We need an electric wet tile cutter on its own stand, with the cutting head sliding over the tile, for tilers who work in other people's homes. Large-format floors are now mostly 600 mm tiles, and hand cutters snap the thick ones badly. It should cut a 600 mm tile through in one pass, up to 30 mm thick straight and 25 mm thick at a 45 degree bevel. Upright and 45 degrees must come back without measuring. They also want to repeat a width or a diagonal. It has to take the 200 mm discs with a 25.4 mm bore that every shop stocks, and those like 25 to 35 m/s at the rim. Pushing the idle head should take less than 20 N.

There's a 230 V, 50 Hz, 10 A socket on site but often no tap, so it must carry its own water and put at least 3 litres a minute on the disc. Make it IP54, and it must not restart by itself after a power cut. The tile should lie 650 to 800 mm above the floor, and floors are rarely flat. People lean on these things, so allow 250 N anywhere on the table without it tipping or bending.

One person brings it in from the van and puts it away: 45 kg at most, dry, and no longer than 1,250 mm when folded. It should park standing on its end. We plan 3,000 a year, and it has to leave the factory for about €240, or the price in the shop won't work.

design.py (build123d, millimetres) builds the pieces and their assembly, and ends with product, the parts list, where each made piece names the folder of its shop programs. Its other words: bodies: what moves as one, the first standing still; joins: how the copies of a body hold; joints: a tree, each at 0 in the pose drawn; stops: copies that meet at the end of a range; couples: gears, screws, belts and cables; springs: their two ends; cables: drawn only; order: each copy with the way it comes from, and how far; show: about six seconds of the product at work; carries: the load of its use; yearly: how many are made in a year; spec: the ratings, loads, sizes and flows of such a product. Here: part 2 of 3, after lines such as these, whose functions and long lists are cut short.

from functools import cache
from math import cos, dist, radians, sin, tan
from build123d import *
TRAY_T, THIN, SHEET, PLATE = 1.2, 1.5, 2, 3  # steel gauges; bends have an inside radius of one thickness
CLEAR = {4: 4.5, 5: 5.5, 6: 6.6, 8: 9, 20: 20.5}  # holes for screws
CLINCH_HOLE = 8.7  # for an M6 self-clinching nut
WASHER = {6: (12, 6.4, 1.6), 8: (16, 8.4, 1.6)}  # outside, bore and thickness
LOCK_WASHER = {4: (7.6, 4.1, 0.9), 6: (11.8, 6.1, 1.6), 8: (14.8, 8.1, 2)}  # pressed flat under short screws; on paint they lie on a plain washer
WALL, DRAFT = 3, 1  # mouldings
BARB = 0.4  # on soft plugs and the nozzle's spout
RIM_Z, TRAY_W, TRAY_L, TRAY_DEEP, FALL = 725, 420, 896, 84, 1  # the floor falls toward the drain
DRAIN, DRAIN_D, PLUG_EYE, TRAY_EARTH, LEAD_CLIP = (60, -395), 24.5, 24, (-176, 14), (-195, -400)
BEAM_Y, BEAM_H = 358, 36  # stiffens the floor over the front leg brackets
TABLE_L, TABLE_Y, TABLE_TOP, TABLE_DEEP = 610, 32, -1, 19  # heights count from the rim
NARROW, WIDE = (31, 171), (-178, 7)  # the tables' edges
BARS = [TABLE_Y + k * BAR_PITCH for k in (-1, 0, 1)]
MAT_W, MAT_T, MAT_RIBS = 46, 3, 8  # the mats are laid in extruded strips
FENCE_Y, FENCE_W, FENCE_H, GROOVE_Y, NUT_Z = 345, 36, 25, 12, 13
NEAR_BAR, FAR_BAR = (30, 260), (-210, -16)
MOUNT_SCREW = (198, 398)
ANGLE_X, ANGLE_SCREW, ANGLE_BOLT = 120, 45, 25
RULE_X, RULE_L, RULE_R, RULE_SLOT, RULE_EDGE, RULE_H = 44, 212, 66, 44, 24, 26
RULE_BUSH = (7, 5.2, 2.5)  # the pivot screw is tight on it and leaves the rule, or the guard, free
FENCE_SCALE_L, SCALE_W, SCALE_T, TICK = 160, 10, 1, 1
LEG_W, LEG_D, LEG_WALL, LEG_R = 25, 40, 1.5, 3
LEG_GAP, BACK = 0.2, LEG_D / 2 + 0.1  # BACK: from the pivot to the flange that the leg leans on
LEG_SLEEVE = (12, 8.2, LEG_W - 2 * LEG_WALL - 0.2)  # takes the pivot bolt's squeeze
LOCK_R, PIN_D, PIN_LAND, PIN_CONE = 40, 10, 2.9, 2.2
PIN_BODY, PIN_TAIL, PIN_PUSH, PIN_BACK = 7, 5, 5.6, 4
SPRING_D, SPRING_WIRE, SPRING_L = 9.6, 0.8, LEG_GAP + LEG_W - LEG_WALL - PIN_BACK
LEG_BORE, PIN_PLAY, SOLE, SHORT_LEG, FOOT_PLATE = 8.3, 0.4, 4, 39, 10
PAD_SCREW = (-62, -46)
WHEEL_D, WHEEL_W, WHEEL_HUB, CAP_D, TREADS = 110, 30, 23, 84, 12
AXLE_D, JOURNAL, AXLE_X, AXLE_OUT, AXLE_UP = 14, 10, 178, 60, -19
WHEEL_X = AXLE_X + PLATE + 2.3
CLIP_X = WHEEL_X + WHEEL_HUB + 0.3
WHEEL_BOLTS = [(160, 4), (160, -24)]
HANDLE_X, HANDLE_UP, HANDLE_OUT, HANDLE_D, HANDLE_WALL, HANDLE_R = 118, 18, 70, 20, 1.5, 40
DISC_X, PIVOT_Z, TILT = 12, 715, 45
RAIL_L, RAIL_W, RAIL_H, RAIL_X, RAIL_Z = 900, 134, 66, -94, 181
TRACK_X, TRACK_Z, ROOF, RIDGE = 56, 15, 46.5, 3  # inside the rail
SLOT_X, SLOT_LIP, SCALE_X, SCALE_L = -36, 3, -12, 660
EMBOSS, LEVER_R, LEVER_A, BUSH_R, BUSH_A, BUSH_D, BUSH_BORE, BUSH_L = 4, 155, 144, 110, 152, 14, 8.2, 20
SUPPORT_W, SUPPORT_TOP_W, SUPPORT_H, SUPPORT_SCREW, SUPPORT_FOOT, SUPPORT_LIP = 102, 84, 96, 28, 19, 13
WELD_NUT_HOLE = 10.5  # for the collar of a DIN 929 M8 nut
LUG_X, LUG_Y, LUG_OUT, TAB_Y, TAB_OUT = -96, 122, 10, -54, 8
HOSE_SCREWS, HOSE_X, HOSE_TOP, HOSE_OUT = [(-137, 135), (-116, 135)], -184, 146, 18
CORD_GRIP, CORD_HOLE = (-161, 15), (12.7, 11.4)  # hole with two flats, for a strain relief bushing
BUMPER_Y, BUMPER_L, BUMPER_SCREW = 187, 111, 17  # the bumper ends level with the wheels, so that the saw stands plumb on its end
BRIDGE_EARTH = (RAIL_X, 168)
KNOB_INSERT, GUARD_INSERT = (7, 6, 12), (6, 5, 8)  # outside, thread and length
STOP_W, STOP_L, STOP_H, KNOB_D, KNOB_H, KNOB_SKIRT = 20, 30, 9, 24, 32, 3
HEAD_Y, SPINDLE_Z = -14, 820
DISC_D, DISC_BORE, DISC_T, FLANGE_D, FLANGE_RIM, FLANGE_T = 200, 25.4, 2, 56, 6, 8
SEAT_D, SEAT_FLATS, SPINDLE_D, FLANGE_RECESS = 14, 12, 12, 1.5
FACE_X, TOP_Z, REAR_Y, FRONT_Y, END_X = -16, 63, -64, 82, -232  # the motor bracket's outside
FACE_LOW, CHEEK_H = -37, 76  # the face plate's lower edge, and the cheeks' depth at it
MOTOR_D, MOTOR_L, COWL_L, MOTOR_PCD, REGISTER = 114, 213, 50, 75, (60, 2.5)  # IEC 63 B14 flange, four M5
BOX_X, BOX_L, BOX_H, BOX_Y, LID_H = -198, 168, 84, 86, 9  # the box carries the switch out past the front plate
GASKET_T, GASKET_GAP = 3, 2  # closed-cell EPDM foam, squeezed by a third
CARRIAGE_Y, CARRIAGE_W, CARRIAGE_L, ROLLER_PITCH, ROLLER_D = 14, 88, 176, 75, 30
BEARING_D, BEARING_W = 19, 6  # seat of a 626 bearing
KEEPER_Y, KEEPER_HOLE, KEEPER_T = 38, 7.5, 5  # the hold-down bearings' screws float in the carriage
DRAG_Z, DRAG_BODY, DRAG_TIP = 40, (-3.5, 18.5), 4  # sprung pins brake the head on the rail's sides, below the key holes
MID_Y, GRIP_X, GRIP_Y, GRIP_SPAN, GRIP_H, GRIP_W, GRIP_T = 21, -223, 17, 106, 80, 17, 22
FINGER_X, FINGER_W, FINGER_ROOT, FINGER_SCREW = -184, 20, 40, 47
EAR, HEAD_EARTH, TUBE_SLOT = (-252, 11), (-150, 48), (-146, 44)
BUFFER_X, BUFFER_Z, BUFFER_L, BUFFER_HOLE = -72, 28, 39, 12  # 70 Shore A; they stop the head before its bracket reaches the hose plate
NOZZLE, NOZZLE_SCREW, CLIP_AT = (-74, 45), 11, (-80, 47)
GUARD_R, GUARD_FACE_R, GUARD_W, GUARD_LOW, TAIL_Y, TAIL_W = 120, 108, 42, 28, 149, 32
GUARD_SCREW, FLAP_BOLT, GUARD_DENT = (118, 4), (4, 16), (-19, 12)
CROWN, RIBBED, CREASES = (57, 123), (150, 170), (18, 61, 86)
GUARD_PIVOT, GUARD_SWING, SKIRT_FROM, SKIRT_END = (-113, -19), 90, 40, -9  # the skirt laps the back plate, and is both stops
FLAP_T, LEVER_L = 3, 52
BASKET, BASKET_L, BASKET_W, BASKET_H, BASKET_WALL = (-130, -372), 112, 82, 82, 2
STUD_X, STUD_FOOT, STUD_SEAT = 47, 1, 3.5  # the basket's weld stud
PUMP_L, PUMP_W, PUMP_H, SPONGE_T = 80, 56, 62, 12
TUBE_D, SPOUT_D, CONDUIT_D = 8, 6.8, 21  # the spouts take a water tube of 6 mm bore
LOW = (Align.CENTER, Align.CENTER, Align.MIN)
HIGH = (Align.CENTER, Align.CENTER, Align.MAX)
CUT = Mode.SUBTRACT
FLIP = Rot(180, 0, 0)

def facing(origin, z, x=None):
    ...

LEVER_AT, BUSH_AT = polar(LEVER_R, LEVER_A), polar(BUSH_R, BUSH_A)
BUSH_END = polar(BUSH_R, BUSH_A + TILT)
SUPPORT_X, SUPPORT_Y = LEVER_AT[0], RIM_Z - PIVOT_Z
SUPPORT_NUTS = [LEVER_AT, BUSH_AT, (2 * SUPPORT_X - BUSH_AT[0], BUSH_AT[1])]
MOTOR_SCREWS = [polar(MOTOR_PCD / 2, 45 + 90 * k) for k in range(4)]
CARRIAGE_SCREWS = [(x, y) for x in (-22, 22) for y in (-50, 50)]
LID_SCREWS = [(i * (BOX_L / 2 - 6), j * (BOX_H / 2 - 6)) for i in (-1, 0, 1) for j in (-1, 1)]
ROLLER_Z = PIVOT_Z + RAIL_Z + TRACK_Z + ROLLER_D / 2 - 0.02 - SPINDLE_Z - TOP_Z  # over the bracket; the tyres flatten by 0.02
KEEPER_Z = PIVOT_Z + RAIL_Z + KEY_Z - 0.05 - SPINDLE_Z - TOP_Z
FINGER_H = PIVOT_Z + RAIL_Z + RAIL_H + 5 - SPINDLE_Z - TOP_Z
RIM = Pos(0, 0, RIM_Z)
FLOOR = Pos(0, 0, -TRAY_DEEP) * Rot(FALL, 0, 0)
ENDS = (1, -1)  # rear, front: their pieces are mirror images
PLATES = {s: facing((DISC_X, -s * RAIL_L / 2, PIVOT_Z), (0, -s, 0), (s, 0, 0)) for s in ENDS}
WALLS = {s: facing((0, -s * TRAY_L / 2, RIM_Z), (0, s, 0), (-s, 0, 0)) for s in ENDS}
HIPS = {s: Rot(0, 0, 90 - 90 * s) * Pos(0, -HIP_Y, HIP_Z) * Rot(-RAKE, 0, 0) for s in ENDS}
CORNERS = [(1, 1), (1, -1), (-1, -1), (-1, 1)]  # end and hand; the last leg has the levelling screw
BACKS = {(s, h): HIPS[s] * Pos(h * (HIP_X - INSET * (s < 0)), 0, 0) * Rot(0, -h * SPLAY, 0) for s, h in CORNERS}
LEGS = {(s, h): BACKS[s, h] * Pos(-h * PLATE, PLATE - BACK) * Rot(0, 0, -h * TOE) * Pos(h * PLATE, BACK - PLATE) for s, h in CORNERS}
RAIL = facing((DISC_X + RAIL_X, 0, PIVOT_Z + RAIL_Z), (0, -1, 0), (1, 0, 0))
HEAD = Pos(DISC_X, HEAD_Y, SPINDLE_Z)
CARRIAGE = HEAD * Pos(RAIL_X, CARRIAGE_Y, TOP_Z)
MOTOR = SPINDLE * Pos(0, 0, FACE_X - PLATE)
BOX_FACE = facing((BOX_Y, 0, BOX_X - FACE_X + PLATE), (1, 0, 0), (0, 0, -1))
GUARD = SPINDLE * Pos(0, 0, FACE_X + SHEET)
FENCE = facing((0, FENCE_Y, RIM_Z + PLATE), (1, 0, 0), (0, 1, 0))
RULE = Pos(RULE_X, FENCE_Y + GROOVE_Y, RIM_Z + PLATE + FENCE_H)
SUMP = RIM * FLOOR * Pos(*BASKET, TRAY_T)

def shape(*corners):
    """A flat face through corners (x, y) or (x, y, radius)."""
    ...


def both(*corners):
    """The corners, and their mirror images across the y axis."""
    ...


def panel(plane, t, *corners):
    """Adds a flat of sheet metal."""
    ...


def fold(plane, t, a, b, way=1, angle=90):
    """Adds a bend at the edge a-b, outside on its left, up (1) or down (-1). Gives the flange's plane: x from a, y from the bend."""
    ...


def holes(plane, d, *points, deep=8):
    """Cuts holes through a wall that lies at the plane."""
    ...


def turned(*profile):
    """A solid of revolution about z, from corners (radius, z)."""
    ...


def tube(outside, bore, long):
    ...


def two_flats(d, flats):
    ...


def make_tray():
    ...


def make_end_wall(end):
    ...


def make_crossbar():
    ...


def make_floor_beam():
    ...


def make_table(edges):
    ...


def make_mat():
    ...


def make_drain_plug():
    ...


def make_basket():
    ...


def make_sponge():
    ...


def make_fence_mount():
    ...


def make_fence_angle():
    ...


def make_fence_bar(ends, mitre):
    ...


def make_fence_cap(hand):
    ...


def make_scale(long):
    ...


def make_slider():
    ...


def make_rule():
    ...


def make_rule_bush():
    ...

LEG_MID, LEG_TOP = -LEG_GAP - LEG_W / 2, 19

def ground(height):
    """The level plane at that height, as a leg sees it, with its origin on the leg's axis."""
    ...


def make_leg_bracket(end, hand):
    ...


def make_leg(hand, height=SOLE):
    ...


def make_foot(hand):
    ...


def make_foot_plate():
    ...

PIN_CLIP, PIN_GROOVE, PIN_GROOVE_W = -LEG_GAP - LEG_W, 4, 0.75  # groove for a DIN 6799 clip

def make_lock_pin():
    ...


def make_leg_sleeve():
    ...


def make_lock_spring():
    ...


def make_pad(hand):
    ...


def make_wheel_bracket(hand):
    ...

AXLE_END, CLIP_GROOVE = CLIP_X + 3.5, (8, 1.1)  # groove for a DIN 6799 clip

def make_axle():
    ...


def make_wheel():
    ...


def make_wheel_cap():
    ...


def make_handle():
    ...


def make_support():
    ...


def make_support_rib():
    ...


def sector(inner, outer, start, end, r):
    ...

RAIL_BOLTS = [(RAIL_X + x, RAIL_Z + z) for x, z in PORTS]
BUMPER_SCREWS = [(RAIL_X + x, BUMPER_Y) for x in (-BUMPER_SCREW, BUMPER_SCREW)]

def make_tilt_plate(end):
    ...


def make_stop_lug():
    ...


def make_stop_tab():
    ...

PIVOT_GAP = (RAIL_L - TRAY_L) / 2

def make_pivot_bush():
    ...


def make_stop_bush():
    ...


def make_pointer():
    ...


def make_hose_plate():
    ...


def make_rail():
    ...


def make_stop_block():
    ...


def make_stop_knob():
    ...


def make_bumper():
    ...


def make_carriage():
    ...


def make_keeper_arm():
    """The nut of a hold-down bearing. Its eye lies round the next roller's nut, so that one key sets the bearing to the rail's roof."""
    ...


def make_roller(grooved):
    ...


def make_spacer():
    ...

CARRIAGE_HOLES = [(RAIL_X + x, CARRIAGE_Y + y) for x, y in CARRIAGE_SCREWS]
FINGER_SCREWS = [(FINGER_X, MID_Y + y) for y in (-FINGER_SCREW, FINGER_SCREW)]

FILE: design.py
GRIP_SCREWS = [(GRIP_X + 10, GRIP_Y + y) for y in (-GRIP_SPAN / 2, GRIP_SPAN / 2)]

def make_face_plate():  # welded across the bracket's end, to its top and both cheeks
    with BuildPart() as plate:
        panel(Plane.XY, PLATE, (REAR_Y, FACE_LOW, 5), (FRONT_Y, FACE_LOW, 5), (FRONT_Y, TOP_Z, 2 * PLATE), (REAR_Y, TOP_Z, 2 * PLATE))
        holes(Plane.XY, REGISTER[0] + 0.2, (0, 0))
        holes(Plane.XY, CLEAR[5], *MOTOR_SCREWS)
    return plate.part


def make_motor_bracket():
    near, rear, front, long = FACE_X - PLATE, REAR_Y + 2 * PLATE, FRONT_Y - 2 * PLATE, FACE_X - PLATE - END_X
    top, ear = Plane.XY.offset(TOP_Z - PLATE), EAR[0] - 18
    with BuildPart() as bracket:
        panel(top, PLATE, (near, rear), (near, front), (END_X, front), (END_X, EAR[1] + 20), (ear, EAR[1] + 20, 16), (ear, EAR[1] - 20, 16), (END_X, EAR[1] - 20), (END_X, rear))
        panel(fold(top, PLATE, (near, rear), (END_X, rear), -1), PLATE, (0, 0), (long, 0), (long, 30, 5), (0, CHEEK_H))
        panel(fold(top, PLATE, (END_X, front), (near, front), -1), PLATE, (0, 0), (long, 0), (long, CHEEK_H), (long - 85, 42, 5), (long - 85, 12, 3), (0, 12, 3))
        with BuildSketch(Plane.XZ.offset(-REAR_Y)), Locations(TUBE_SLOT):  # the water tube comes out here, clear of the bridge's conduit gland
            SlotOverall(26, TUBE_D + 3)
        extrude(amount=-PLATE, mode=CUT)
        for y in (REAR_Y, FRONT_Y):
            holes(Plane.XZ.offset(-y), BUFFER_HOLE, (BUFFER_X, BUFFER_Z), deep=4)
        holes(Plane.XZ.offset(-REAR_Y), 4, (CLIP_AT[0] - 14, CLIP_AT[1] - 11), deep=4)
        holes(top, CLEAR[6], *CARRIAGE_HOLES, *GRIP_SCREWS)
        holes(top, CLEAR[5], *FINGER_SCREWS)
        holes(top, CLEAR[20], EAR)
        holes(top, 4, HEAD_EARTH)
    return bracket.part


def make_indicator():  # between the stop blocks it also locks the head for transport
    half, root, heel, base = FINGER_W / 2, FINGER_ROOT / 2, 13, FINGER_SCREW + 8
    with BuildPart() as finger:
        panel(Plane.XY, PLATE, (-10, -base, 4), (heel, -base, 2), (heel, base, 2), (-10, base, 4))
        upright = fold(Plane.XY, PLATE, (heel, root), (heel, -root))
        high = FINGER_H - 4 * PLATE
        panel(upright, PLATE, (0, 0), (FINGER_ROOT, 0), (FINGER_ROOT, high), (0, high))
        tip = fold(upright, PLATE, (0, high), (FINGER_ROOT, high), -1)
        panel(tip, PLATE, *[(root + x, *rest) for x, *rest in both((root, 0), (root, 5), (half, 16), (half, 42), (0, 52, 1.5))])
        holes(Plane.XY, CLEAR[5], (0, -FINGER_SCREW), (0, FINGER_SCREW))
    return finger.part


def grip_body(wall, sole):
    out, inner = (GRIP_SPAN + GRIP_W) / 2 - wall, (GRIP_SPAN - GRIP_W) / 2 + wall
    outer = both((out, -10), (out, GRIP_H - 20, 24 - wall), (out - 22 + wall / 2, GRIP_H - wall, 30 - wall))
    with BuildPart() as body:
        extrude(shape(*outer, *both((-inner, -10), (-inner, GRIP_H - GRIP_W + wall, 18 + wall))), GRIP_T - wall, dir=(0, 0, 1), taper=DRAFT)
        fillet(body.edges().group_by(Axis.Z)[-1], 4.5 - wall)
        split(bisect_by=sole, keep=Keep.BOTTOM)
    return body.part


GRIP_FOOT = 4


def make_grip():
    with BuildPart() as grip:
        add(grip_body(0, Plane.XZ))
        add(grip_body(WALL, Plane((0, GRIP_FOOT, 13), z_dir=(0, -1, 0.01))), mode=CUT)  # the hollow legs keep two nuts from turning
        holes(Plane.XZ, CLEAR[6], *both((GRIP_SPAN / 2, GRIP_SCREWS[0][0] - GRIP_X)), deep=GRIP_FOOT + 1)
    return grip.part


@cache
def make_buffer():
    neck = BUFFER_HOLE / 2
    return turned((3, -9), (neck - 1, -9), (neck + 1.2, -PLATE - 1), (neck + 1.2, -PLATE), (neck, -PLATE), (neck, 0), (12, 0), (11.8, 7, 2), (8.5, 18, 4), (8, BUFFER_L, 2),
                  (0, BUFFER_L), (0, 22), (2.6, 22, 1))


DISH, SPIGOT = 0.4, DISC_T - 0.4  # the flanges are dished, so that their rims bear on the disc


def flange_profile(bore, spigot):
    r = FLANGE_D / 2
    edge = DISC_BORE / 2 + (-0.03 if spigot > 0 else 0.3)
    return [(bore / 2, FLANGE_T), (12, FLANGE_T), (r, 3), (r, 0), (r - FLANGE_RIM, 0), (edge, DISH), (edge, -spigot), (bore / 2, -spigot)]


def seat_section():
    return two_flats(SEAT_D, SEAT_FLATS)


def make_inner_flange():  # the spigot centres a 25.4 mm disc bore
    with BuildPart() as flange_:
        add(turned(*flange_profile(SEAT_FLATS, SPIGOT)))
        extrude(Face(seat_section().outer_wire().offset_2d(0.03)), 10, both=True, mode=CUT)
    return flange_.part


def make_outer_flange():  # its recess takes the spigot, so that thin discs are gripped too
    return turned(*flange_profile(SPINDLE_D + 0.1, -FLANGE_RECESS))


GUARD_TAIL = [(85, -40), (TAIL_Y, -40), (TAIL_Y, 19, 5), (126, 30, 20), (102, 60), (85, 60)]
NOZZLE_SCREWS = [(NOZZLE[0], NOZZLE[1] + z) for z in (-NOZZLE_SCREW, NOZZLE_SCREW)]


def guard_body(wall):
    r, face, wide = GUARD_R - wall, GUARD_FACE_R - wall * 0.6, GUARD_W - wall
    profile = Plane.XZ * shape((0, 0), (r, 0), (r - 0.6, 23 - wall / 4, 8 - wall), (face, wide, 5 - wall), (0, wide))
    with BuildPart() as body:
        revolve(profile, Axis.Z, 180)
        extrude(profile, 40, dir=(0, -1, 0))
        mirror(about=Plane.YZ)
        tail = shape(*GUARD_TAIL).outer_wire()
        extrude(Face(tail.offset_2d(-wall) if wall else tail), TAIL_W - wall, dir=(0, 0, 1), taper=DRAFT)
        mouth = shape((-GUARD_LOW, -1), (-GUARD_LOW + 1, 23), (-15, GUARD_W - WALL), (-14.8, GUARD_W + 1), (-60, GUARD_W + 1), (-60, -1))
        extrude(Plane.YZ * mouth, 200, both=True, mode=CUT)
    return body.part


def guard_dent():
    return Plane.YZ.offset(1.4 - GUARD_R) * Pos(GUARD_DENT) * Solid.make_box(7, 9, 40, Plane((-3.5, -4.5, -40)))


def make_guard():  # with its thumb screw out, it swings up for a disc change
    seat, _, deep = GUARD_INSERT
    with BuildPart() as guard:
        add(guard_body(0))
        with BuildPart(mode=CUT):
            add(guard_body(WALL))
            with Locations(GUARD_PIVOT):
                Cone(5.5, 5.9, GUARD_W, align=LOW, mode=CUT)
            with Locations(GUARD_SCREW):
                Cone(5.6, 6.2, TAIL_W, align=LOW, mode=CUT)
                with Locations((0, 0, TAIL_W - WALL)):
                    Cone(11, 11.3, 15, align=LOW, mode=CUT)
        with BuildSketch():  # the skirt
            SlotArc(Edge.make_circle(GUARD_R - WALL / 2, start_angle=SKIRT_FROM, end_angle=180), WALL)
            add(shape((-GUARD_R, 0), (-GUARD_R, SKIRT_END), (WALL - GUARD_R, SKIRT_END), (WALL - GUARD_R, 0)))
        extrude(amount=-WALL)
        with BuildPart(mode=CUT):  # seat of the heat-set insert; beyond it the boss is cored to 2 mm under the skin
            add(Pos(GUARD_PIVOT) * turned((0, 0), (4.5, 0), (4.5, 0.3), (seat / 2, 0.3), (seat / 2, deep + 0.3), (seat / 2 - 0.3, GUARD_W - 4), (0, GUARD_W - 4)))
            add(Pos(1, 1.5, -2) * guard_body(0), mode=Mode.INTERSECT)
        with Locations(GUARD_SCREW):
            Cone(CLEAR[6] / 2 + 0.3, CLEAR[6] / 2, TAIL_W, align=LOW, mode=CUT)
            with Locations((0, 0, TAIL_W)):
                Cone(8.5, 8.8, 15, align=LOW, mode=CUT)  # room for the screw's head
        holes(Plane.YZ.offset(TAIL_Y), CLEAR[6], FLAP_BOLT)
        add(guard_dent(), mode=CUT)
        with BuildSketch(Plane.XY.offset(GUARD_W)):  # creases across the face
            with Locations([(0, y) for y in CREASES]):
                Rectangle(2 * GUARD_R, 4)
            Circle(GUARD_FACE_R - 3.5, mode=Mode.INTERSECT)
        extrude(amount=-0.8, mode=CUT)
        crown = shape((GUARD_R, 20), (GUARD_R, GUARD_W + 1), (GUARD_FACE_R - 2.6, GUARD_W + 1))  # the bevel is set back along the crown
        revolve(Rot(0, 0, CROWN[0]) * (Plane.XZ * crown), Axis.Z, CROWN[1] - CROWN[0], mode=CUT)
        seam = shape((GUARD_R - 0.5, -WALL), (GUARD_R + 1, -WALL), (GUARD_R + 1, 26), (GUARD_R - 1.3, 26))
        for angle in (RIBBED[0] - 2, RIBBED[1]):  # two seams cross the rim, and the bevel between them is ribbed
            revolve(Rot(0, 0, angle) * (Plane.XZ * seam), Axis.Z, 2, mode=CUT)
        steps = [(GUARD_R - 2.9 - 1.8 * k - dr, 26.5 + 3 * k + dz) for k in range(4) for dr, dz in ((0, 0), (0.1, 3))]
        revolve(Rot(0, 0, RIBBED[0]) * (Plane.XZ * shape(*steps, (GUARD_R - 11, 38.5), (GUARD_R - 4, 26.5))), Axis.Z, RIBBED[1] - RIBBED[0])
        with BuildSketch(Plane.XY.offset(GUARD_W)):  # the way that the disc turns
            add(sector(41, 44, 72, 116, 0.5))
            add(shape((10, 36), (20, 37), (14, 46)))
        extrude(amount=0.6)
    return guard.part


def make_guard_back():
    r, tail, stop = GUARD_R - WALL - 0.1, TAIL_Y - WALL, GUARD_PIVOT[1] - GUARD_PIVOT[0] - GUARD_R  # the open guard's skirt lies on the stop
    with BuildPart() as back:
        with BuildSketch():
            Circle(r)
            Rectangle(2 * r, r, align=(Align.CENTER, Align.MIN), mode=Mode.INTERSECT)
            add(shape((-r, 0), (-r, stop), (-130, stop, 1), (-130, stop - 7, 3), (-102, stop - 7, 3), (-96, -GUARD_LOW), (-48, -GUARD_LOW), (-39, -37, 4), (39, -37, 4),
                      (48, -GUARD_LOW), (tail, -GUARD_LOW, 3), (tail, 19, 5), *GUARD_TAIL[3:]))
            with Locations(GUARD_PIVOT):
                Circle(9)
        extrude(amount=-SHEET)
        holes(Plane.XY, 30, (0, 0))
        holes(Plane.XY, CLEAR[5], *MOTOR_SCREWS)
        holes(Plane.XY, CLEAR[4], *NOZZLE_SCREWS)
        holes(Plane.XY, RULE_BUSH[0] + 0.2, GUARD_PIVOT)
        holes(Plane.XY, CLINCH_HOLE, GUARD_SCREW)
        holes(Plane.XY, 9.5, NOZZLE)
    return back.part


NOZZLE_L, NOZZLE_TIP, NOZZLE_WAIST, NOZZLE_FLANGE, NOZZLE_NECK, NOZZLE_BARB = 40, 10, 15, 3, 24, 35


def make_nozzle():
    r = SPOUT_D / 2
    with BuildPart() as nozzle:
        with BuildSketch():
            SlotCenterToCenter(2 * NOZZLE_SCREW, 12, rotation=90)
        extrude(amount=NOZZLE_FLANGE)
        add(turned((0, -NOZZLE_TIP), (4.1, -NOZZLE_TIP), (4.5, 0), (5, 0), (4.7, NOZZLE_NECK), (r, NOZZLE_NECK), (r, NOZZLE_BARB), (r + BARB, NOZZLE_BARB), (r - 0.15, NOZZLE_L), (0, NOZZLE_L)))
        add(turned((0, -NOZZLE_TIP), (2.5, -NOZZLE_TIP), (2.1, NOZZLE_WAIST), (2.35, NOZZLE_L), (0, NOZZLE_L)), mode=CUT)
        holes(Plane.XY, CLEAR[4], (0, -NOZZLE_SCREW), (0, NOZZLE_SCREW))
    return nozzle.part


def make_flap():
    outline = shape((16, 17, 4), (26, -2, 4), (26, -78, 4), (-9, -78, 4), (-26, -61, 4), (-26, -2, 4), (-16, 17, 4))  # one corner clears the table at 45 degrees
    with BuildPart() as flap:
        extrude(outline, 7, dir=(0, 0, 1))
        extrude(Pos(0, 0, FLAP_T) * Face(outline.outer_wire().offset_2d(-2.5)), 4, dir=(0, 0, 1), mode=CUT)
        holes(Plane.XY, CLEAR[6], (0, 0))
    return flap.part


def make_flap_clamp():
    with BuildPart() as clamp:
        panel(Plane.XY, SHEET, *both((15, 8, 3), (15, -8, 3)))
        holes(Plane.XY, CLEAR[6], (0, 0))
    return clamp.part


SWITCH_X, SWITCH_CUT, POD, POD_H = 46, (32, 48), (50, 64), 30  # cut-out of the no-volt switch, in a pod on the lid
LID_PARTING = LID_H - WALL  # keeps the mould's seam and gate off the gasket

def make_box_lid():
    with BuildPart() as lid:
        with BuildSketch(Plane.XY.offset(LID_PARTING)) as outline:
            RectangleRounded(BOX_L, BOX_H, 6)
        extrude(amount=WALL, taper=2)
        extrude(outline.sketch, -LID_PARTING, taper=DRAFT)
        with BuildSketch(), Locations((SWITCH_X, 0)):
            RectangleRounded(*POD, 6)
        extrude(amount=POD_H, taper=2)
        with BuildSketch():
            RectangleRounded(BOX_L - 2 * WALL, BOX_H - 2 * WALL, 3)
            with Locations(LID_SCREWS):
                Circle(5, mode=CUT)
        extrude(amount=LID_H - WALL, taper=2, mode=CUT)
        with BuildSketch(), Locations((SWITCH_X, 0)):
            RectangleRounded(POD[0] - 2 * WALL, POD[1] - 2 * WALL, 3)
        extrude(amount=POD_H - WALL, taper=2, mode=CUT)
        with Locations(LID_SCREWS):
            Cylinder(3.5, GASKET_GAP, align=HIGH)  # collars set the gasket's squeeze
            with Locations((0, 0, LID_PARTING)):
                Cone(CLEAR[4] / 2, CLEAR[4] / 2 + 0.1, WALL, align=LOW, mode=CUT)
                Cone(CLEAR[4] / 2 + 0.1, CLEAR[4] / 2, LID_PARTING + GASKET_GAP, align=HIGH, mode=CUT)
        with Locations((SWITCH_X, 0, POD_H)):
            Box(*SWITCH_CUT, 3 * WALL, mode=CUT)
    return lid.part


def make_box_gasket():
    with BuildPart() as gasket:
        with BuildSketch():
            RectangleRounded(BOX_L, BOX_H, 6)
            with BuildSketch(mode=CUT):
                RectangleRounded(BOX_L - 8, BOX_H - 8, 3)
                with Locations(LID_SCREWS):
                    Circle(6, mode=CUT)
        extrude(amount=GASKET_T)
        holes(Plane.XY, 7.6, *LID_SCREWS)
    return gasket.part


# ---- Bought parts

FLATS = {4: 7, 5: 8, 6: 10, 8: 13, 12: 18, 20: 26}


@cache
def hexagon(flats, high, bore=0):
    with BuildPart() as part:
        with BuildSketch():
            RegularPolygon(flats / 2, 6, major_radius=False)
            if bore:
                Circle(bore / 2, mode=CUT)
        extrude(amount=high)
        edge = flats * 0.06
        add(turned((0, 0), (flats / 2, 0), (0.6 * flats, 1.6 * edge), (0.6 * flats, high - 1.6 * edge), (flats / 2, high), (0, high)), mode=Mode.INTERSECT)
    return part.part


@cache
def make_bolt(d, long):
    with BuildPart() as bolt:
        add(hexagon(FLATS[d], {5: 3.5, 6: 4, 8: 5.3}[d]))
        Cylinder(d / 2, long, align=HIGH)
    return bolt.part


@cache
def make_screw(d, long, head, high, edge):
    with BuildPart() as screw:
        add(turned((0, -long), (d / 2, -long), (d / 2, 0), (head / 2, 0), (head / 2, high, edge), (0, high)))
        with BuildSketch(Plane.XY.offset(high)):
            RegularPolygon(d * 0.35, 6)
        extrude(amount=-high / 2, mode=CUT)
    return screw.part

@cache
def make_lock_nut(d):
    steel, high = {4: (3.2, 5), 5: (4.7, 6.2), 6: (5.2, 7), 8: (6.8, 9.2)}[d]
    with BuildPart() as nut:
        add(hexagon(FLATS[d], steel, d))
        add(tube(FLATS[d] - 1, d, high))
    return nut.part


def make_clinch_nut():
    return turned((3, -0.9), (CLINCH_HOLE / 2, -0.9), (CLINCH_HOLE / 2, 0), (5.5, 0), (5.5, 4), (3, 4))


@cache
def make_weld_nut():
    with BuildPart() as nut:
        add(hexagon(14, 5.6, 8))
        add(Pos(0, 0, -0.9) * tube(WELD_NUT_HOLE - 0.1, 8, 0.9))
    return nut.part


def make_weld_stud():
    return turned((0, 0), (2.75, 0), (2.75, STUD_FOOT), (2, STUD_FOOT), (2, 10), (0, 10))


def make_insert(outside, thread, long):
    return turned((thread / 2, 0), (thread / 2, -long), (outside / 2, -long), (outside / 2, 0))


def make_wing_nut():
    with BuildPart() as nut:
        Cone(6, 4.8, 7.8, align=LOW)
        extrude(Plane.XZ * shape(*both((4, 2.8), (15, 13.8), (10, 15.6), (4, 7.8))), 1.2, both=True)
        holes(Plane.XY, 6, (0, 0), deep=16)
    return nut.part


@cache
def make_e_clip(groove):
    outside, thick = {4: (9, 0.7), 8: (16, 1)}[groove]
    with BuildPart() as clip:
        add(tube(outside, groove, thick))
        with Locations((outside / 2, 0)):
            Box(outside, 0.82 * groove, 4, mode=CUT)
    return clip.part


def fluted(d, high, flutes, deep):
    with BuildPart() as grip:
        Cylinder(d / 2, high, align=LOW)
        fillet(grip.edges().filter_by(GeomType.CIRCLE), min(high / 4, 3))
        with PolarLocations(d / 2 + deep, flutes):
            Cylinder(2 * deep, high, align=LOW, mode=CUT)
    return grip.part


def make_levelling_screw():
    with BuildPart() as screw:
        add(fluted(34, 17, 12, 1.5))
        Cylinder(5, 57, align=LOW)
    return screw.part


def make_levelling_nut():
    with BuildPart() as nut:
        add(fluted(30, 8, 12, 1.2))
        holes(Plane.XY, 10, (0, 0), deep=10)
    return nut.part


def make_hand_screw(d, high, long):
    with BuildPart() as screw:
        add(Pos(0, 0, high / 2) * fluted(d, high / 2, 7 if d > 25 else 16, 2 if d > 25 else 0.6))
        Cylinder(6, high / 2, align=LOW)
        Cylinder(3, long, align=HIGH)
    return screw.part


@cache
def make_lever():
    with BuildPart() as lever:
        add(turned((0, -16), (4, -16), (4, 0), (6.5, 0), (6.5, 5), (9, 5), (8, 23, 2), (3, 23), (3, 21), (0, 21)))
        arm = Plane((0, 0, 14), z_dir=(-sin(radians(15)), 0, cos(radians(15))), x_dir=(cos(radians(15)), 0, sin(radians(15))))
        extrude(arm * shape((4, -5), (LEVER_L, -8, 7), (LEVER_L, 8, 7), (4, 5)), 7, dir=arm.z_dir)
        extrude(arm.offset(5) * shape((14, -2.5, 2), (LEVER_L - 4, -4.5, 4), (LEVER_L - 4, 4.5, 4), (14, 2.5, 2)), 3, dir=arm.z_dir, mode=CUT)
    return lever.part


def make_drag_pin():  # drawn pressed in, as it runs in the rail
    (low, high), r, tip = DRAG_BODY, DRAG_TIP / 2, RAIL_W / 2 - WALL - CARRIAGE_W / 2 - 0.05
    return turned((0, low), (4, low), (4, high), (r, high), (r, tip), (0, tip))


def make_conduit_gland():
    return turned((8, -10), (10, -10), (10, 0), (13, 0), (13, 26, 2), (CONDUIT_D / 2 + 0.1, 26), (CONDUIT_D / 2 + 0.1, 8), (8, 8))


def make_cord_grip():
    with BuildPart() as grip:
        extrude(two_flats(15.7, 13.8), 6.6)
        extrude(two_flats(*CORD_HOLE), -9.9)
        with BuildPart():  # barbs
            add(turned((0, -6), (6.3, -6), (6.85, -2.5), (0, -2.5)))
            Box(20, 8, 20, mode=Mode.INTERSECT)
        holes(Plane.XY, CORD_D, (0, 0), deep=12)
    return grip.part


def make_cable_gland(*bores):
    with BuildPart() as gland:
        add(hexagon(19, 3.5))
        add(turned((0, -8), (8, -8), (8, 0), (7.6, 0), (7.6, 5.5), (10.6, 5.5), (10.6, 20), (7.6, 25), (0, 25)))
        for d, y in bores:
            holes(Plane.XY, d, (0, y), deep=30)
    return gland.part


def make_p_clip(d, reach):
    r = d / 2 + 1.2
    with BuildPart() as clip:
        with BuildSketch(Plane.YZ):
            Polygon((-5, 0), (reach, 0), (reach, 2.4), (-5, 2.4), align=None)
            with Locations((reach, r)):
                Circle(r)
                Circle(d / 2, mode=CUT)
        extrude(amount=5, both=True)
        holes(Plane.XY, CLEAR[4], (0, 0))
    return clip.part


@cache
def make_earth_lug():
    with BuildPart() as lug:
        Cylinder(4, 0.8, align=LOW)
        with Locations((7, 0)):
            Box(10, 3, 0.8, align=LOW)
        with Locations((9.5, 0)):
            Box(7, 4, 3, align=LOW)
        holes(Plane.XY, 4.3, (0, 0))
    return lug.part


def make_disc():
    r, half = DISC_D / 2, DISC_T / 2
    return turned((DISC_BORE / 2, -half), (r - 10, -half), (r - 10, -half - 0.3), (r - 0.4, -half - 0.3), (r, 0), (r - 0.4, half + 0.3), (r - 10, half + 0.3), (r - 10, half), (DISC_BORE / 2, half))


BOX_DEEP, GLAND_Y, GLAND_Z = 24, 17, -13
GLANDS = [BOX_FACE * facing((BOX_L / 2, y, GLAND_Z), (1, 0, 0)) for y in (-GLAND_Y, GLAND_Y)]
STRIP_X, MOTOR_EARTH = -6, (18, -28)  # in the motor's terminal box
POLES, POLE_Z, STRIP_H = {"U1": 15, "Z": 5, "T": -5, "U2": -15}, 3.9, 7.8  # the motor's cut-out lies between U1 and T
STRIP_SCREWS = [(STRIP_X, y) for y in (-10, 10)]
TAGS = {"L": (SWITCH_X + 8, -14), "N": (SWITCH_X - 8, -14), "L out": (SWITCH_X + 8, 14), "N out": (SWITCH_X - 8, 14), "coil": (SWITCH_X, 0)}  # under the switch
CAPACITOR_D, CAPACITOR_L = 40, 70
CAPACITOR_AT = BOX_FACE * facing((-52, -36, -13), (0, 1, 0), (1, 0, 0))
CORD_D, PUMP_CORD, BOND = 7, (6, -1.9), (2.5, 3.4)  # diameters, and places in their gland's seal
SHOULDER = PLATE - FACE_X - DISC_T / 2 - FLANGE_T
SHAFT_END = SHOULDER + 2 * FLANGE_T + DISC_T + 13


def make_motor():
    r, body = MOTOR_D / 2, MOTOR_L - COWL_L
    with BuildPart() as motor:
        add(turned((0, REGISTER[1]), (REGISTER[0] / 2, REGISTER[1]), (REGISTER[0] / 2, 0), (45, 0), (r - 6, -8), (r - 6, -18), (r - 9, -18), (r - 9, 16 - body), (r - 4, 16 - body), (r - 4, -body), (r, -body), (r, -MOTOR_L, 12), (0, -MOTOR_L)))
        with Locations((0, 0, -20)), PolarLocations(r - 6, 28):
            Box(10, 2.5, body - 38, align=HIGH)  # fins
        with Locations((0, 0, 16 - body)), PolarLocations(r - 5, 4, 45):
            Cylinder(6, 16, align=HIGH)  # lugs of the tie bolts
        with Locations([Rot(0, 0, a) * facing((r - 1, 0, -body - 12), (1, 0, 0)) for a in (135, 225)]):
            Cone(4, 2.8, 3.5, align=LOW)  # the cowl's screws
        with BuildSketch(BOX_FACE):
            RectangleRounded(BOX_L, BOX_H, 6)
        extrude(amount=-BOX_DEEP - 6)
        with BuildSketch(BOX_FACE), Locations((-29, 0)):
            RectangleRounded(110, 78, 6)  # the box's neck
        extrude(amount=-50)
        with BuildSketch(BOX_FACE):
            RectangleRounded(BOX_L - 8, BOX_H - 8, 3)
            with Locations(LID_SCREWS):
                Circle(5, mode=CUT)
        extrude(amount=-BOX_DEEP, mode=CUT)
        holes(Plane(BOX_FACE), 4, *LID_SCREWS, deep=12)
        add(CAPACITOR_AT * Solid.make_cylinder(CAPACITOR_D / 2 + 0.05, CAPACITOR_L), mode=CUT)
        holes(Plane(BOX_FACE).offset(-BOX_DEEP), 4, MOTOR_EARTH)
        holes(Plane(BOX_FACE).offset(-BOX_DEEP), 3, *STRIP_SCREWS)
        for gland in GLANDS:
            holes(Plane(gland), 16, (0, 0), deep=5)
        holes(Plane.XY, 5, *MOTOR_SCREWS, deep=10)
        holes(Plane.XY, 17.1, (0, 0), deep=body)
        with Locations((0, 0, -MOTOR_L)), PolarLocations(26, 12):
            Box(26, 5, 8, mode=CUT)  # the fan's inlet
    return motor.part


def make_motor_shaft():
    with BuildPart() as shaft:
        with Locations((0, 0, SHOULDER)):
            Cylinder(8.5, SHOULDER + MOTOR_L - COWL_L - 0.5, align=HIGH)
            Cylinder(SPINDLE_D / 2, SHAFT_END - SHOULDER, align=LOW)
        extrude(Pos(0, 0, SHOULDER) * seat_section(), FLANGE_T + 1, dir=(0, 0, 1))
        with BuildSketch(Plane.XY.offset(SHAFT_END)):
            RegularPolygon(2.5, 6, major_radius=False)  # a key holds the shaft for a disc change
        extrude(amount=-6, mode=CUT)
    return shaft.part


def make_terminal_strip():
    with BuildPart() as strip:
        Box(19, 39, STRIP_H, align=LOW)
        with Locations([(x, y) for x in (-4.8, 4.8) for y in POLES.values()]):
            Cylinder(3.45, 15.5, align=LOW)
            with Locations((0, 0, 15.5)):
                Cylinder(2.4, 5, align=HIGH, mode=CUT)  # wells of the clamping screws
        holes(Plane.YZ, 5.4, *[(y, POLE_Z) for y in POLES.values()], deep=10)
        holes(Plane.XY, 3.2, *[(0, y) for _, y in STRIP_SCREWS], deep=10)
    return strip.part


def make_switch():
    with BuildPart() as switch:
        Box(*SWITCH_CUT, 30, align=HIGH)
        Box(SWITCH_CUT[0] + 8, SWITCH_CUT[1] + 8, 3, align=LOW)
        with Locations((0, -12), (0, 12)):
            Box(20, 16, 7, align=LOW)
        with Locations([(x - SWITCH_X, y, -30) for x, y in TAGS.values()]):
            Box(6.3, 0.8, 8, align=HIGH)
        with Locations((0, 0, -WALL)):
            Box(SWITCH_CUT[0] + 1.2, 12, 2, align=HIGH)  # barbs
    return switch.part


def make_pump():
    with BuildPart() as pump:
        with Locations((0, 0, 4)):
            Box(PUMP_L, PUMP_W, PUMP_H - 4, align=LOW)
        fillet(pump.edges().filter_by(Axis.X), 6)
        with GridLocations(46, 28, 2, 2):
            Cone(8, 4, 4, align=LOW)  # suction cups
        with Locations((20, 0, PUMP_H)):
            Cylinder(SPOUT_D / 2, 16, align=LOW)
        holes(Plane.XY.offset(PUMP_H), 5, (20, 0), deep=26)
        holes(Plane.YZ.offset(PUMP_L / 2), 20, (0, 26), deep=18)
    return pump.part


CORD_SET_L = 215


def make_plug():
    with BuildPart() as plug:
        add(turned((0, 0), (18.4, 0), (18.4, 17.5), (19.7, 17.5), (19.7, 21.5), (9, 38), (5, 62), (0, 62)))
        with Locations((-9.5, 0), (9.5, 0)):
            Cylinder(2.4, 19, align=HIGH)
        Cylinder(CORD_D / 2, CORD_SET_L, align=LOW)
        with BuildSketch(Plane.XY.offset(CORD_SET_L)):
            RectangleRounded(42, 39, 6)  # the residual current device
        extrude(amount=-120)
    return plug.part


# ---- Where the copies sit


def on_plate(end, x, y, z=0):
    return PLATES[end] * Pos(end * x, y, z)


def on_leg(corner, x, y=0, z=0):
    """On a leg's side, pointing outward."""
    return LEGS[corner] * facing((corner[1] * x, y, z), (corner[1], 0, 0), (0, 1, 0))


def on_washer(place, d):
    return place * Pos(0, 0, WASHER[d][2])


def on_lock_washer(place, d):
    return place * Pos(0, 0, LOCK_WASHER[d][2])


def on_back(frame, x=0, z=0, out=0):
    """On the outside of a leg bracket's end flange."""
    return frame * Location(Plane.XZ.offset(BACK + PLATE + out)) * Pos(x, z)


def on_axle(hand, x):
    return on_back(HIPS[1], 0, AXLE_UP, AXLE_OUT) * facing((hand * x, 0, 0), (hand, 0, 0), (0, 0, -1))


def on_roller(k, x):
    """Rollers 0 and 1 are grooved, 2 and 3 plain, 4 and 5 run under the rail's roof."""
    side, y = (-1, -1, 1, 1, -1, 1)[k], (-1, 1, -1, 1, -1, 1)[k] * (ROLLER_PITCH if k < 4 else KEEPER_Y)
    return CARRIAGE * facing((side * x, y, ROLLER_Z if k < 4 else KEEPER_Z), (side, 0, 0), (0, 1, 0))


def on_stop(end, z):
    return Pos(DISC_X + RAIL_X + SLOT_X, HEAD_Y + MID_Y - end * (FINGER_W + STOP_L + 0.2) / 2, PIVOT_Z + RAIL_Z + RAIL_H + z)


HANDS = (1, -1)
UP = facing((0, 0, 0), (0, 1, 0), (1, 0, 0))  # on a tilt plate: pointing up
SUPPORTS = {s: on_plate(s, SUPPORT_X, SUPPORT_Y) for s in ENDS}
SUPPORT_FEET = [SUPPORTS[s] * Pos(x, 0, -SUPPORT_FOOT) * UP for s in ENDS for x in (-SUPPORT_SCREW, SUPPORT_SCREW)]
UPRIGHT_STOPS = [on_plate(s, LUG_X, 0, -LUG_OUT) * UP for s in ENDS]
BEVEL_STOPS = [on_plate(s, BUSH_END[0], 0, PLATE + EMBOSS + TAB_OUT) * UP for s in ENDS]
ANGLES = [Pos(h * ANGLE_X, FENCE_Y + FENCE_W, RIM_Z + PLATE) for h in HANDS]
ANGLE_FEET = [a * Pos(x, MOUNT_SCREW[1] - FENCE_Y - FENCE_W) for a in ANGLES for x in (-ANGLE_SCREW, ANGLE_SCREW)]
HANDLE_SEATS = [on_back(HIPS[-1], h * HANDLE_X, HANDLE_UP, -PLATE) * FLIP for h in HANDS]
MOUNT_SEATS = [RIM * Pos(*p, PLATE) for p in both(MOUNT_SCREW)]
ANGLE_SEATS, SUPPORT_SEATS = ([place * Pos(0, 0, SHEET) for place in feet] for feet in (ANGLE_FEET, SUPPORT_FEET))
RAIL_SEATS = [on_plate(s, *p, PLATE) for s in ENDS for p in RAIL_BOLTS]
HOSE_SEATS = [on_plate(1, *p, -SHEET) * FLIP for p in HOSE_SCREWS]
FENCE_BOLTS = [a * facing((x, SHEET, NUT_Z), (0, 1, 0), (1, 0, 0)) for a in ANGLES for x in (-ANGLE_BOLT, ANGLE_BOLT)]
CONDUIT = [on_plate(1, HOSE_X, HOSE_TOP, -HOSE_OUT) * UP, HEAD * Pos(*EAR, TOP_Z)]
CORD_ANCHOR = on_plate(1, CORD_GRIP[0], HOSE_TOP, -CORD_GRIP[1]) * UP
KEEPER_ARMS = [CARRIAGE * facing((s * (CARRIAGE_W / 2 - PLATE - KEEPER_T), s * KEEPER_Y, KEEPER_Z), (s, 0, 0), (0, s, 0)) for s in (-1, 1)]
DRAGS = [CARRIAGE * facing((s * CARRIAGE_W / 2, 0, DRAG_Z), (s, 0, 0), (0, s, 0)) for s in HANDS]
SHORT_FOOT = Pos((LEGS[-1, 1] * Location(ground(SHORT_LEG))).position)
BOX = MOTOR * BOX_FACE
LID, STRIP = BOX * Pos(0, 0, GASKET_GAP), BOX * Pos(STRIP_X, 0, -BOX_DEEP)
EARTHS = [BOX * Pos(*MOTOR_EARTH, -BOX_DEEP), HEAD * Pos(*HEAD_EARTH, TOP_Z - PLATE) * Rot(0, 180, 0),
          on_plate(1, *BRIDGE_EARTH, EMBOSS) * Rot(0, 180, 0), RIM * Pos(TRAY_EARTH[0], TRAY_EARTH[1] - TRAY_L / 2) * Rot(0, 0, 135)]
SPOUT = GUARD * Pos(*NOZZLE, -SHEET) * FLIP
TUBE_CLIP = HEAD * facing((CLIP_AT[0] - 14, REAR_Y, CLIP_AT[1] - 11), (0, -1, 0), (1, 0, 0))
RIM_CLIP = RIM * Pos(LEAD_CLIP) * Rot(0, 0, 90)
PLUG = facing((-414, -303, 19.7), (0.56, -0.83, 0), (0.83, 0.56, 0))
TABLES = [Pos(sum(e) / 2, TABLE_Y, RIM_Z + TABLE_TOP) for e in (NARROW, WIDE)]
MATS = [t * facing(((k - (n - 1) / 2) * MAT_W, 0, 0), (0, -1, 0), (1, 0, 0)) for t, n in zip(TABLES, (3, 4)) for k in range(n)]

if __name__ == "__main__":
    assembly = Compound(children=[
        RIM * make_tray(),  # Tray-1
        WALLS[1] * make_end_wall(1),  # Rear wall-1
        WALLS[-1] * make_end_wall(-1),  # Front wall-1
        *[RIM * Pos(0, y + SHEET / 2) * Rot(90, 0, 0) * make_crossbar() for y in BARS],  # Crossbar
        RIM * FLOOR * Pos(0, BEAM_Y + PLATE / 2, TRAY_T) * Rot(90, 0, 0) * make_floor_beam(),  # Floor beam-1
        LEGS[1, 1] * make_leg_bracket(1, 1),  # Rear bracket A-1
        LEGS[1, -1] * make_leg_bracket(1, -1),  # Rear bracket B-1
        LEGS[-1, -1] * make_leg_bracket(-1, -1),  # Front bracket B-1
        LEGS[-1, 1] * make_leg_bracket(-1, 1),  # Front bracket A-1
        LEGS[1, 1] * make_leg(1),  # Leg B-1
        *[LEGS[s, -1] * make_leg(-1) for s in ENDS],  # Leg A
        LEGS[-1, 1] * make_leg(1, SHORT_LEG),  # Leg C-1
        LEGS[1, 1] * Pos(ground(SOLE).origin) * make_foot(1),  # Foot B-1

        *[LEGS[s, -1] * Pos(-LEG_MID, 0, ground(SOLE).origin.Z) * make_foot(-1) for s in ENDS],  # Foot A
        SHORT_FOOT * make_foot_plate(),  # Foot plate-1
        SHORT_FOOT * Pos(0, 0, -FOOT_PLATE - 8) * make_levelling_nut(),  # Levelling nut-1
        SHORT_FOOT * Pos(0, 0, -SHORT_LEG) * make_levelling_screw(),  # Levelling screw-1
        *[on_leg(c, 0, 0, -LOCK_R) * make_lock_pin() for c in CORNERS],  # Lock pin
        *[on_leg(c, -PIN_BACK - SPRING_L, 0, -LOCK_R) * make_lock_spring() for c in CORNERS],  # Lock spring
        *[on_leg(c, PIN_CLIP - 0.7, 0, -LOCK_R) * Rot(0, 0, 180) * make_e_clip(PIN_GROOVE) for c in CORNERS],  # Pin clip
        *[on_leg(c, LEG_MID - LEG_SLEEVE[2] / 2) * make_leg_sleeve() for c in CORNERS],  # Leg sleeve
        *[on_leg(c, PLATE) * make_bolt(8, 40) for c in CORNERS],  # Leg bolt
        *[on_leg(c, -LEG_GAP - LEG_W - 0.1) * FLIP * tube(*WASHER[8]) for c in CORNERS],  # Leg washer
        *[on_leg(c, -LEG_GAP - LEG_W - 1.7) * FLIP * make_lock_nut(8) for c in CORNERS],  # Leg nut
        *[on_back(BACKS[s, 1]) * make_pad(1) for s in ENDS],  # Pad A
        *[on_back(BACKS[s, -1]) * make_pad(-1) for s in ENDS],  # Pad B
        *[on_back(BACKS[c], c[1] * PAD_SCREW[0], PAD_SCREW[1], WALL) * make_screw(4, 6, 8, 3.1, 1.7) for c in CORNERS],  # Pad screw
        on_back(HIPS[1]) * make_wheel_bracket(1),  # Wheel bracket A-1
        on_back(HIPS[1]) * make_wheel_bracket(-1),  # Wheel bracket B-1

        *[on_back(HIPS[1], h * x, z, PLATE) * make_bolt(6, 16) for h in HANDS for x, z in WHEEL_BOLTS],  # Wheel bolt
        *[on_back(HIPS[1], h * x, z, -PLATE) * FLIP * make_lock_nut(6) for h in HANDS for x, z in WHEEL_BOLTS],  # Wheel nut
        on_axle(1, 0) * make_axle(),  # Axle-1
        *[on_axle(h, AXLE_X + PLATE) * tube(20, 10.5, 2) for h in HANDS],  # Wheel washer
        *[on_axle(h, WHEEL_X) * make_wheel() for h in HANDS],  # Wheel
        *[on_axle(h, CLIP_X) * make_e_clip(CLIP_GROOVE[0]) for h in HANDS],  # Wheel clip
        *[on_axle(h, WHEEL_X + WHEEL_W) * Rot(0, 0, 38) * make_wheel_cap() for h in HANDS],  # Wheel cap
        on_back(HIPS[-1], 0, HANDLE_UP) * make_handle(),  # Handle-1
        *[on_back(HIPS[-1], h * HANDLE_X, HANDLE_UP) * tube(HANDLE_D - 2 * HANDLE_WALL, 8, 18) for h in HANDS],  # Handle insert
        *[place * tube(*WASHER[8]) for place in HANDLE_SEATS],  # Handle washer
        *[on_washer(place, 8) * tube(*LOCK_WASHER[8]) for place in HANDLE_SEATS],  # Handle lock washer
        *[on_lock_washer(on_washer(place, 8), 8) * make_bolt(8, 20) for place in HANDLE_SEATS],  # Handle bolt
        RIM * FLOOR * Pos(DRAIN) * make_drain_plug(),  # Drain plug-1
        SUMP * make_basket(),  # Basket-1
        SUMP * Pos(STUD_X, 0) * make_weld_stud(),  # Basket stud-1
        SUMP * Pos(STUD_X, 0, STUD_SEAT) * make_lock_nut(4),  # Basket nut-1
        SUMP * Pos(0, 0, BASKET_WALL) * make_pump(),  # Pump-1
        *[SUMP * facing((0, h * (PUMP_W / 2 - 0.5), BASKET_WALL + 26), (0, h, 0), (1, 0, 0)) * make_sponge() for h in HANDS],  # Sponge
        TABLES[0] * make_table(NARROW),  # Narrow table-1
        TABLES[1] * make_table(WIDE),  # Wide table-1
        *[place * make_mat() for place in MATS],  # Mat
        *[place * FLIP * Pos(0, 0, SHEET) * make_clinch_nut() for place in SUPPORT_FEET],  # Support clinch nut
        *[RIM * Pos(*p, -TRAY_T) * FLIP * make_clinch_nut() for p in both(MOUNT_SCREW)],  # Mount clinch nut
        RIM * make_fence_mount(),  # Fence mount-1
        *[place * tube(*WASHER[6]) for place in MOUNT_SEATS],  # Mount washer
        *[on_washer(place, 6) * tube(*LOCK_WASHER[6]) for place in MOUNT_SEATS],  # Mount lock washer
        *[on_lock_washer(on_washer(place, 6), 6) * make_bolt(6, 12) for place in MOUNT_SEATS],  # Mount bolt
        *[place * make_fence_angle() for place in ANGLES],  # Fence angle
        *[place * tube(*LOCK_WASHER[6]) for place in ANGLE_SEATS],  # Angle lock washer
        *[on_lock_washer(place, 6) * make_screw(6, 12, 10, 6, 0.6) for place in ANGLE_SEATS],  # Angle screw
        *[place * Pos(0, 0, -PLATE) * FLIP * make_clinch_nut() for place in ANGLE_FEET],  # Angle clinch nut
        FENCE * Pos(0, 0, NEAR_BAR[0]) * make_fence_bar(NEAR_BAR, TILT),  # Near bar-1
        FENCE * Pos(0, 0, FAR_BAR[0]) * make_fence_bar(FAR_BAR, 0),  # Far bar-1
        FENCE * Pos(0, 0, NEAR_BAR[1]) * make_fence_cap(1),  # Near cap-1
        FENCE * Pos(0, 0, FAR_BAR[0]) * Rot(0, 180, 0) * make_fence_cap(-1),  # Far cap-1
        *[Pos(x, FENCE_Y + FENCE_W - 7.5, RIM_Z + PLATE + FENCE_H - SCALE_T) * Rot(0, 0, 90 - 90 * h) * make_scale(FENCE_SCALE_L) for h, x in ((1, DISC_X + 50 + FENCE_SCALE_L / 2), (-1, DISC_X - 50 - FENCE_SCALE_L / 2))],  # Fence scale
        *[place * make_screw(5, 10, 8.5, 5, 0.5) for place in FENCE_BOLTS],  # Fence screw
        *[place * Pos(0, 0, -SHEET - 2.5) * FLIP * hexagon(8, 4.7, 5) for place in FENCE_BOLTS],  # Fence nut
        RULE * make_slider(),  # Slider-1
        RULE * make_rule(),  # Angle rule-1
        RULE * Pos(0, 0, -0.3) * make_rule_bush(),  # Rule bush-1
        RULE * Pos(0, 0, RULE_BUSH[2] - 0.3) * make_screw(5, 10, 9.5, 3.7, 2),  # Rule screw-1
        RULE * Pos(RULE_SLOT, 0, SHEET) * make_hand_screw(30, 16, 10),  # Rule knob-1
        *[SUPPORTS[s] * make_support() for s in ENDS],  # Support
        *[SUPPORTS[s] * Pos(0, 0, -SHEET) * Rot(0, 180, 0) * make_support_rib() for s in ENDS],  # Support rib
        *[on_plate(s, x, y, -SHEET * (2 if x == SUPPORT_X else 1)) * FLIP * make_weld_nut() for s in ENDS for x, y in SUPPORT_NUTS],  # Weld nut
        *[place * tube(*WASHER[6]) for place in SUPPORT_SEATS],  # Support washer
        *[on_washer(place, 6) * tube(*LOCK_WASHER[6]) for place in SUPPORT_SEATS],  # Support lock washer
        *[on_lock_washer(on_washer(place, 6), 6) * make_screw(6, 12, 10, 6, 0.6) for place in SUPPORT_SEATS],  # Support screw
        PLATES[1] * make_tilt_plate(1),  # Rear plate-1
        PLATES[-1] * make_tilt_plate(-1),  # Front plate-1
        *[on_plate(s, LUG_X, LUG_Y) * Rot(0, 180, 0) * make_stop_lug() for s in ENDS],  # Stop lug
        *[place * Pos(0, 0, TAB_Y) * Rot(0, 0, 180) * make_stop_tab() for place in BEVEL_STOPS],  # Stop tab
        *[place * Pos(0, 0, SUPPORT_Y + SUPPORT_H + 3.5) * FLIP * make_bolt(5, 20) for place in UPRIGHT_STOPS],  # Upright stop
        *[place * Pos(0, 0, BUSH_END[1] - BUSH_D / 2 - 20) * FLIP * make_bolt(5, 20) for place in BEVEL_STOPS],  # Bevel stop
        *[place * Pos(0, 0, LUG_Y) * FLIP * hexagon(8, 4.7, 5) for place in UPRIGHT_STOPS],  # Upright nut
        *[place * Pos(0, 0, TAB_Y + PLATE) * hexagon(8, 4.7, 5) for place in BEVEL_STOPS],  # Bevel nut
        *[PLATES[s] * make_pivot_bush() for s in ENDS],  # Pivot bush
        *[on_plate(s, 0, 0, PLATE + 0.2) * make_screw(6, 16, 10.5, 3.3, 2.7) for s in ENDS],  # Pivot screw
        *[on_plate(s, 0, 0, -PIVOT_GAP - SHEET) * FLIP * make_lock_nut(6) for s in ENDS],  # Pivot nut
        *[on_plate(s, *BUSH_AT) * make_stop_bush() for s in ENDS],  # Stop bush
        on_plate(-1, *BUSH_AT, BUSH_L) * Rot(0, 0, 360 - BUSH_A) * make_pointer(),  # Pointer-1
        *[on_plate(s, *BUSH_AT, BUSH_L + THIN * (s < 0)) * make_screw(8, 30, 14, 4.4, 3.6) for s in ENDS],  # Bush screw
        *[on_plate(s, *LEVER_AT, PLATE) * tube(*WASHER[8]) for s in ENDS],  # Lever washer
        *[on_plate(s, *LEVER_AT, PLATE + 1.6) * Rot(0, 0, -90 + 12 * s) * make_lever() for s in ENDS],  # Lever
        RAIL * make_rail(),  # Rail-1
        Pos(DISC_X + RAIL_X + SCALE_X, TABLE_Y, PIVOT_Z + RAIL_Z + RAIL_H - SCALE_T) * Rot(0, 0, 90) * make_scale(SCALE_L),  # Rail scale-1
        *[place * tube(*LOCK_WASHER[8]) for place in RAIL_SEATS],  # Rail lock washer
        *[on_lock_washer(place, 8) * make_bolt(8, 20) for place in RAIL_SEATS],  # Rail bolt
        on_plate(1, RAIL_X, BUMPER_Y, PLATE + EMBOSS) * make_bumper(),  # Bumper-1
        *[on_plate(1, *p, PLATE + EMBOSS + WALL) * make_screw(4, 8, 8, 3.1, 1.7) for p in BUMPER_SCREWS],  # Bumper screw
        PLATES[1] * make_hose_plate(),  # Hose plate-1
        *[place * tube(*LOCK_WASHER[4]) for place in HOSE_SEATS],  # Hose plate lock washer
        *[on_lock_washer(place, 4) * make_screw(4, 6, 8, 3.1, 1.7) for place in HOSE_SEATS],  # Hose plate screw
        *[place * make_conduit_gland() for place in CONDUIT],  # Conduit gland
        *[place * Pos(0, 0, -t) * FLIP * hexagon(26, 5, 20) for place, t in zip(CONDUIT, (SHEET, PLATE))],  # Conduit nut
        CORD_ANCHOR * make_cord_grip(),  # Cord grip-1
        *[on_stop(s, 0) * make_stop_block() for s in ENDS],  # Stop block
        *[on_stop(s, -SLOT_LIP) * FLIP * Rot(0, 0, 90) * make_bolt(6, 20) for s in ENDS],  # Stop bolt
        *[on_stop(s, STOP_H) * make_stop_knob() for s in ENDS],  # Stop knob
        *[on_stop(s, STOP_H) * FLIP * make_insert(*KNOB_INSERT) for s in ENDS],  # Knob insert
        HEAD * make_motor_bracket(),  # Motor bracket-1
        MOTOR * make_face_plate(),  # Face plate-1
        CARRIAGE * make_carriage(),  # Carriage-1
        *[CARRIAGE * Pos(*p, PLATE) * make_bolt(6, 16) for p in CARRIAGE_SCREWS],  # Carriage bolt
        *[CARRIAGE * Pos(*p, -PLATE) * FLIP * make_lock_nut(6) for p in CARRIAGE_SCREWS],  # Carriage nut
        *[on_roller(k, TRACK_X) * make_roller(True) for k in (0, 1)],  # Grooved roller
        *[on_roller(k, TRACK_X) * make_roller(False) for k in (2, 3)],  # Plain roller
        *[on_roller(k, TRACK_X - BEARING_W / 2) * tube(10.2, 6, BEARING_W) for k in range(6)],  # Inner ring
        *[on_roller(k, TRACK_X - BEARING_W / 2) * tube(BEARING_D, 10.8, BEARING_W) for k in range(6)],  # Outer ring
        *[on_roller(k, CARRIAGE_W / 2) * make_spacer() for k in range(6)],  # Spacer
        *[on_roller(k, TRACK_X + BEARING_W / 2) * make_screw(6, 25, 10.5, 3.3, 2.7) for k in range(6)],  # Roller screw
        *[on_roller(k, CARRIAGE_W / 2 - PLATE) * FLIP * make_lock_nut(6) for k in range(4)],  # Roller nut
        *[place * make_keeper_arm() for place in KEEPER_ARMS],  # Keeper arm
        *[place * make_drag_pin() for place in DRAGS],  # Drag pin
        *[place * hexagon(13, 6.8, 8) for place in DRAGS],  # Drag nut
        HEAD * Pos(FINGER_X, MID_Y, TOP_Z) * make_indicator(),  # Indicator-1
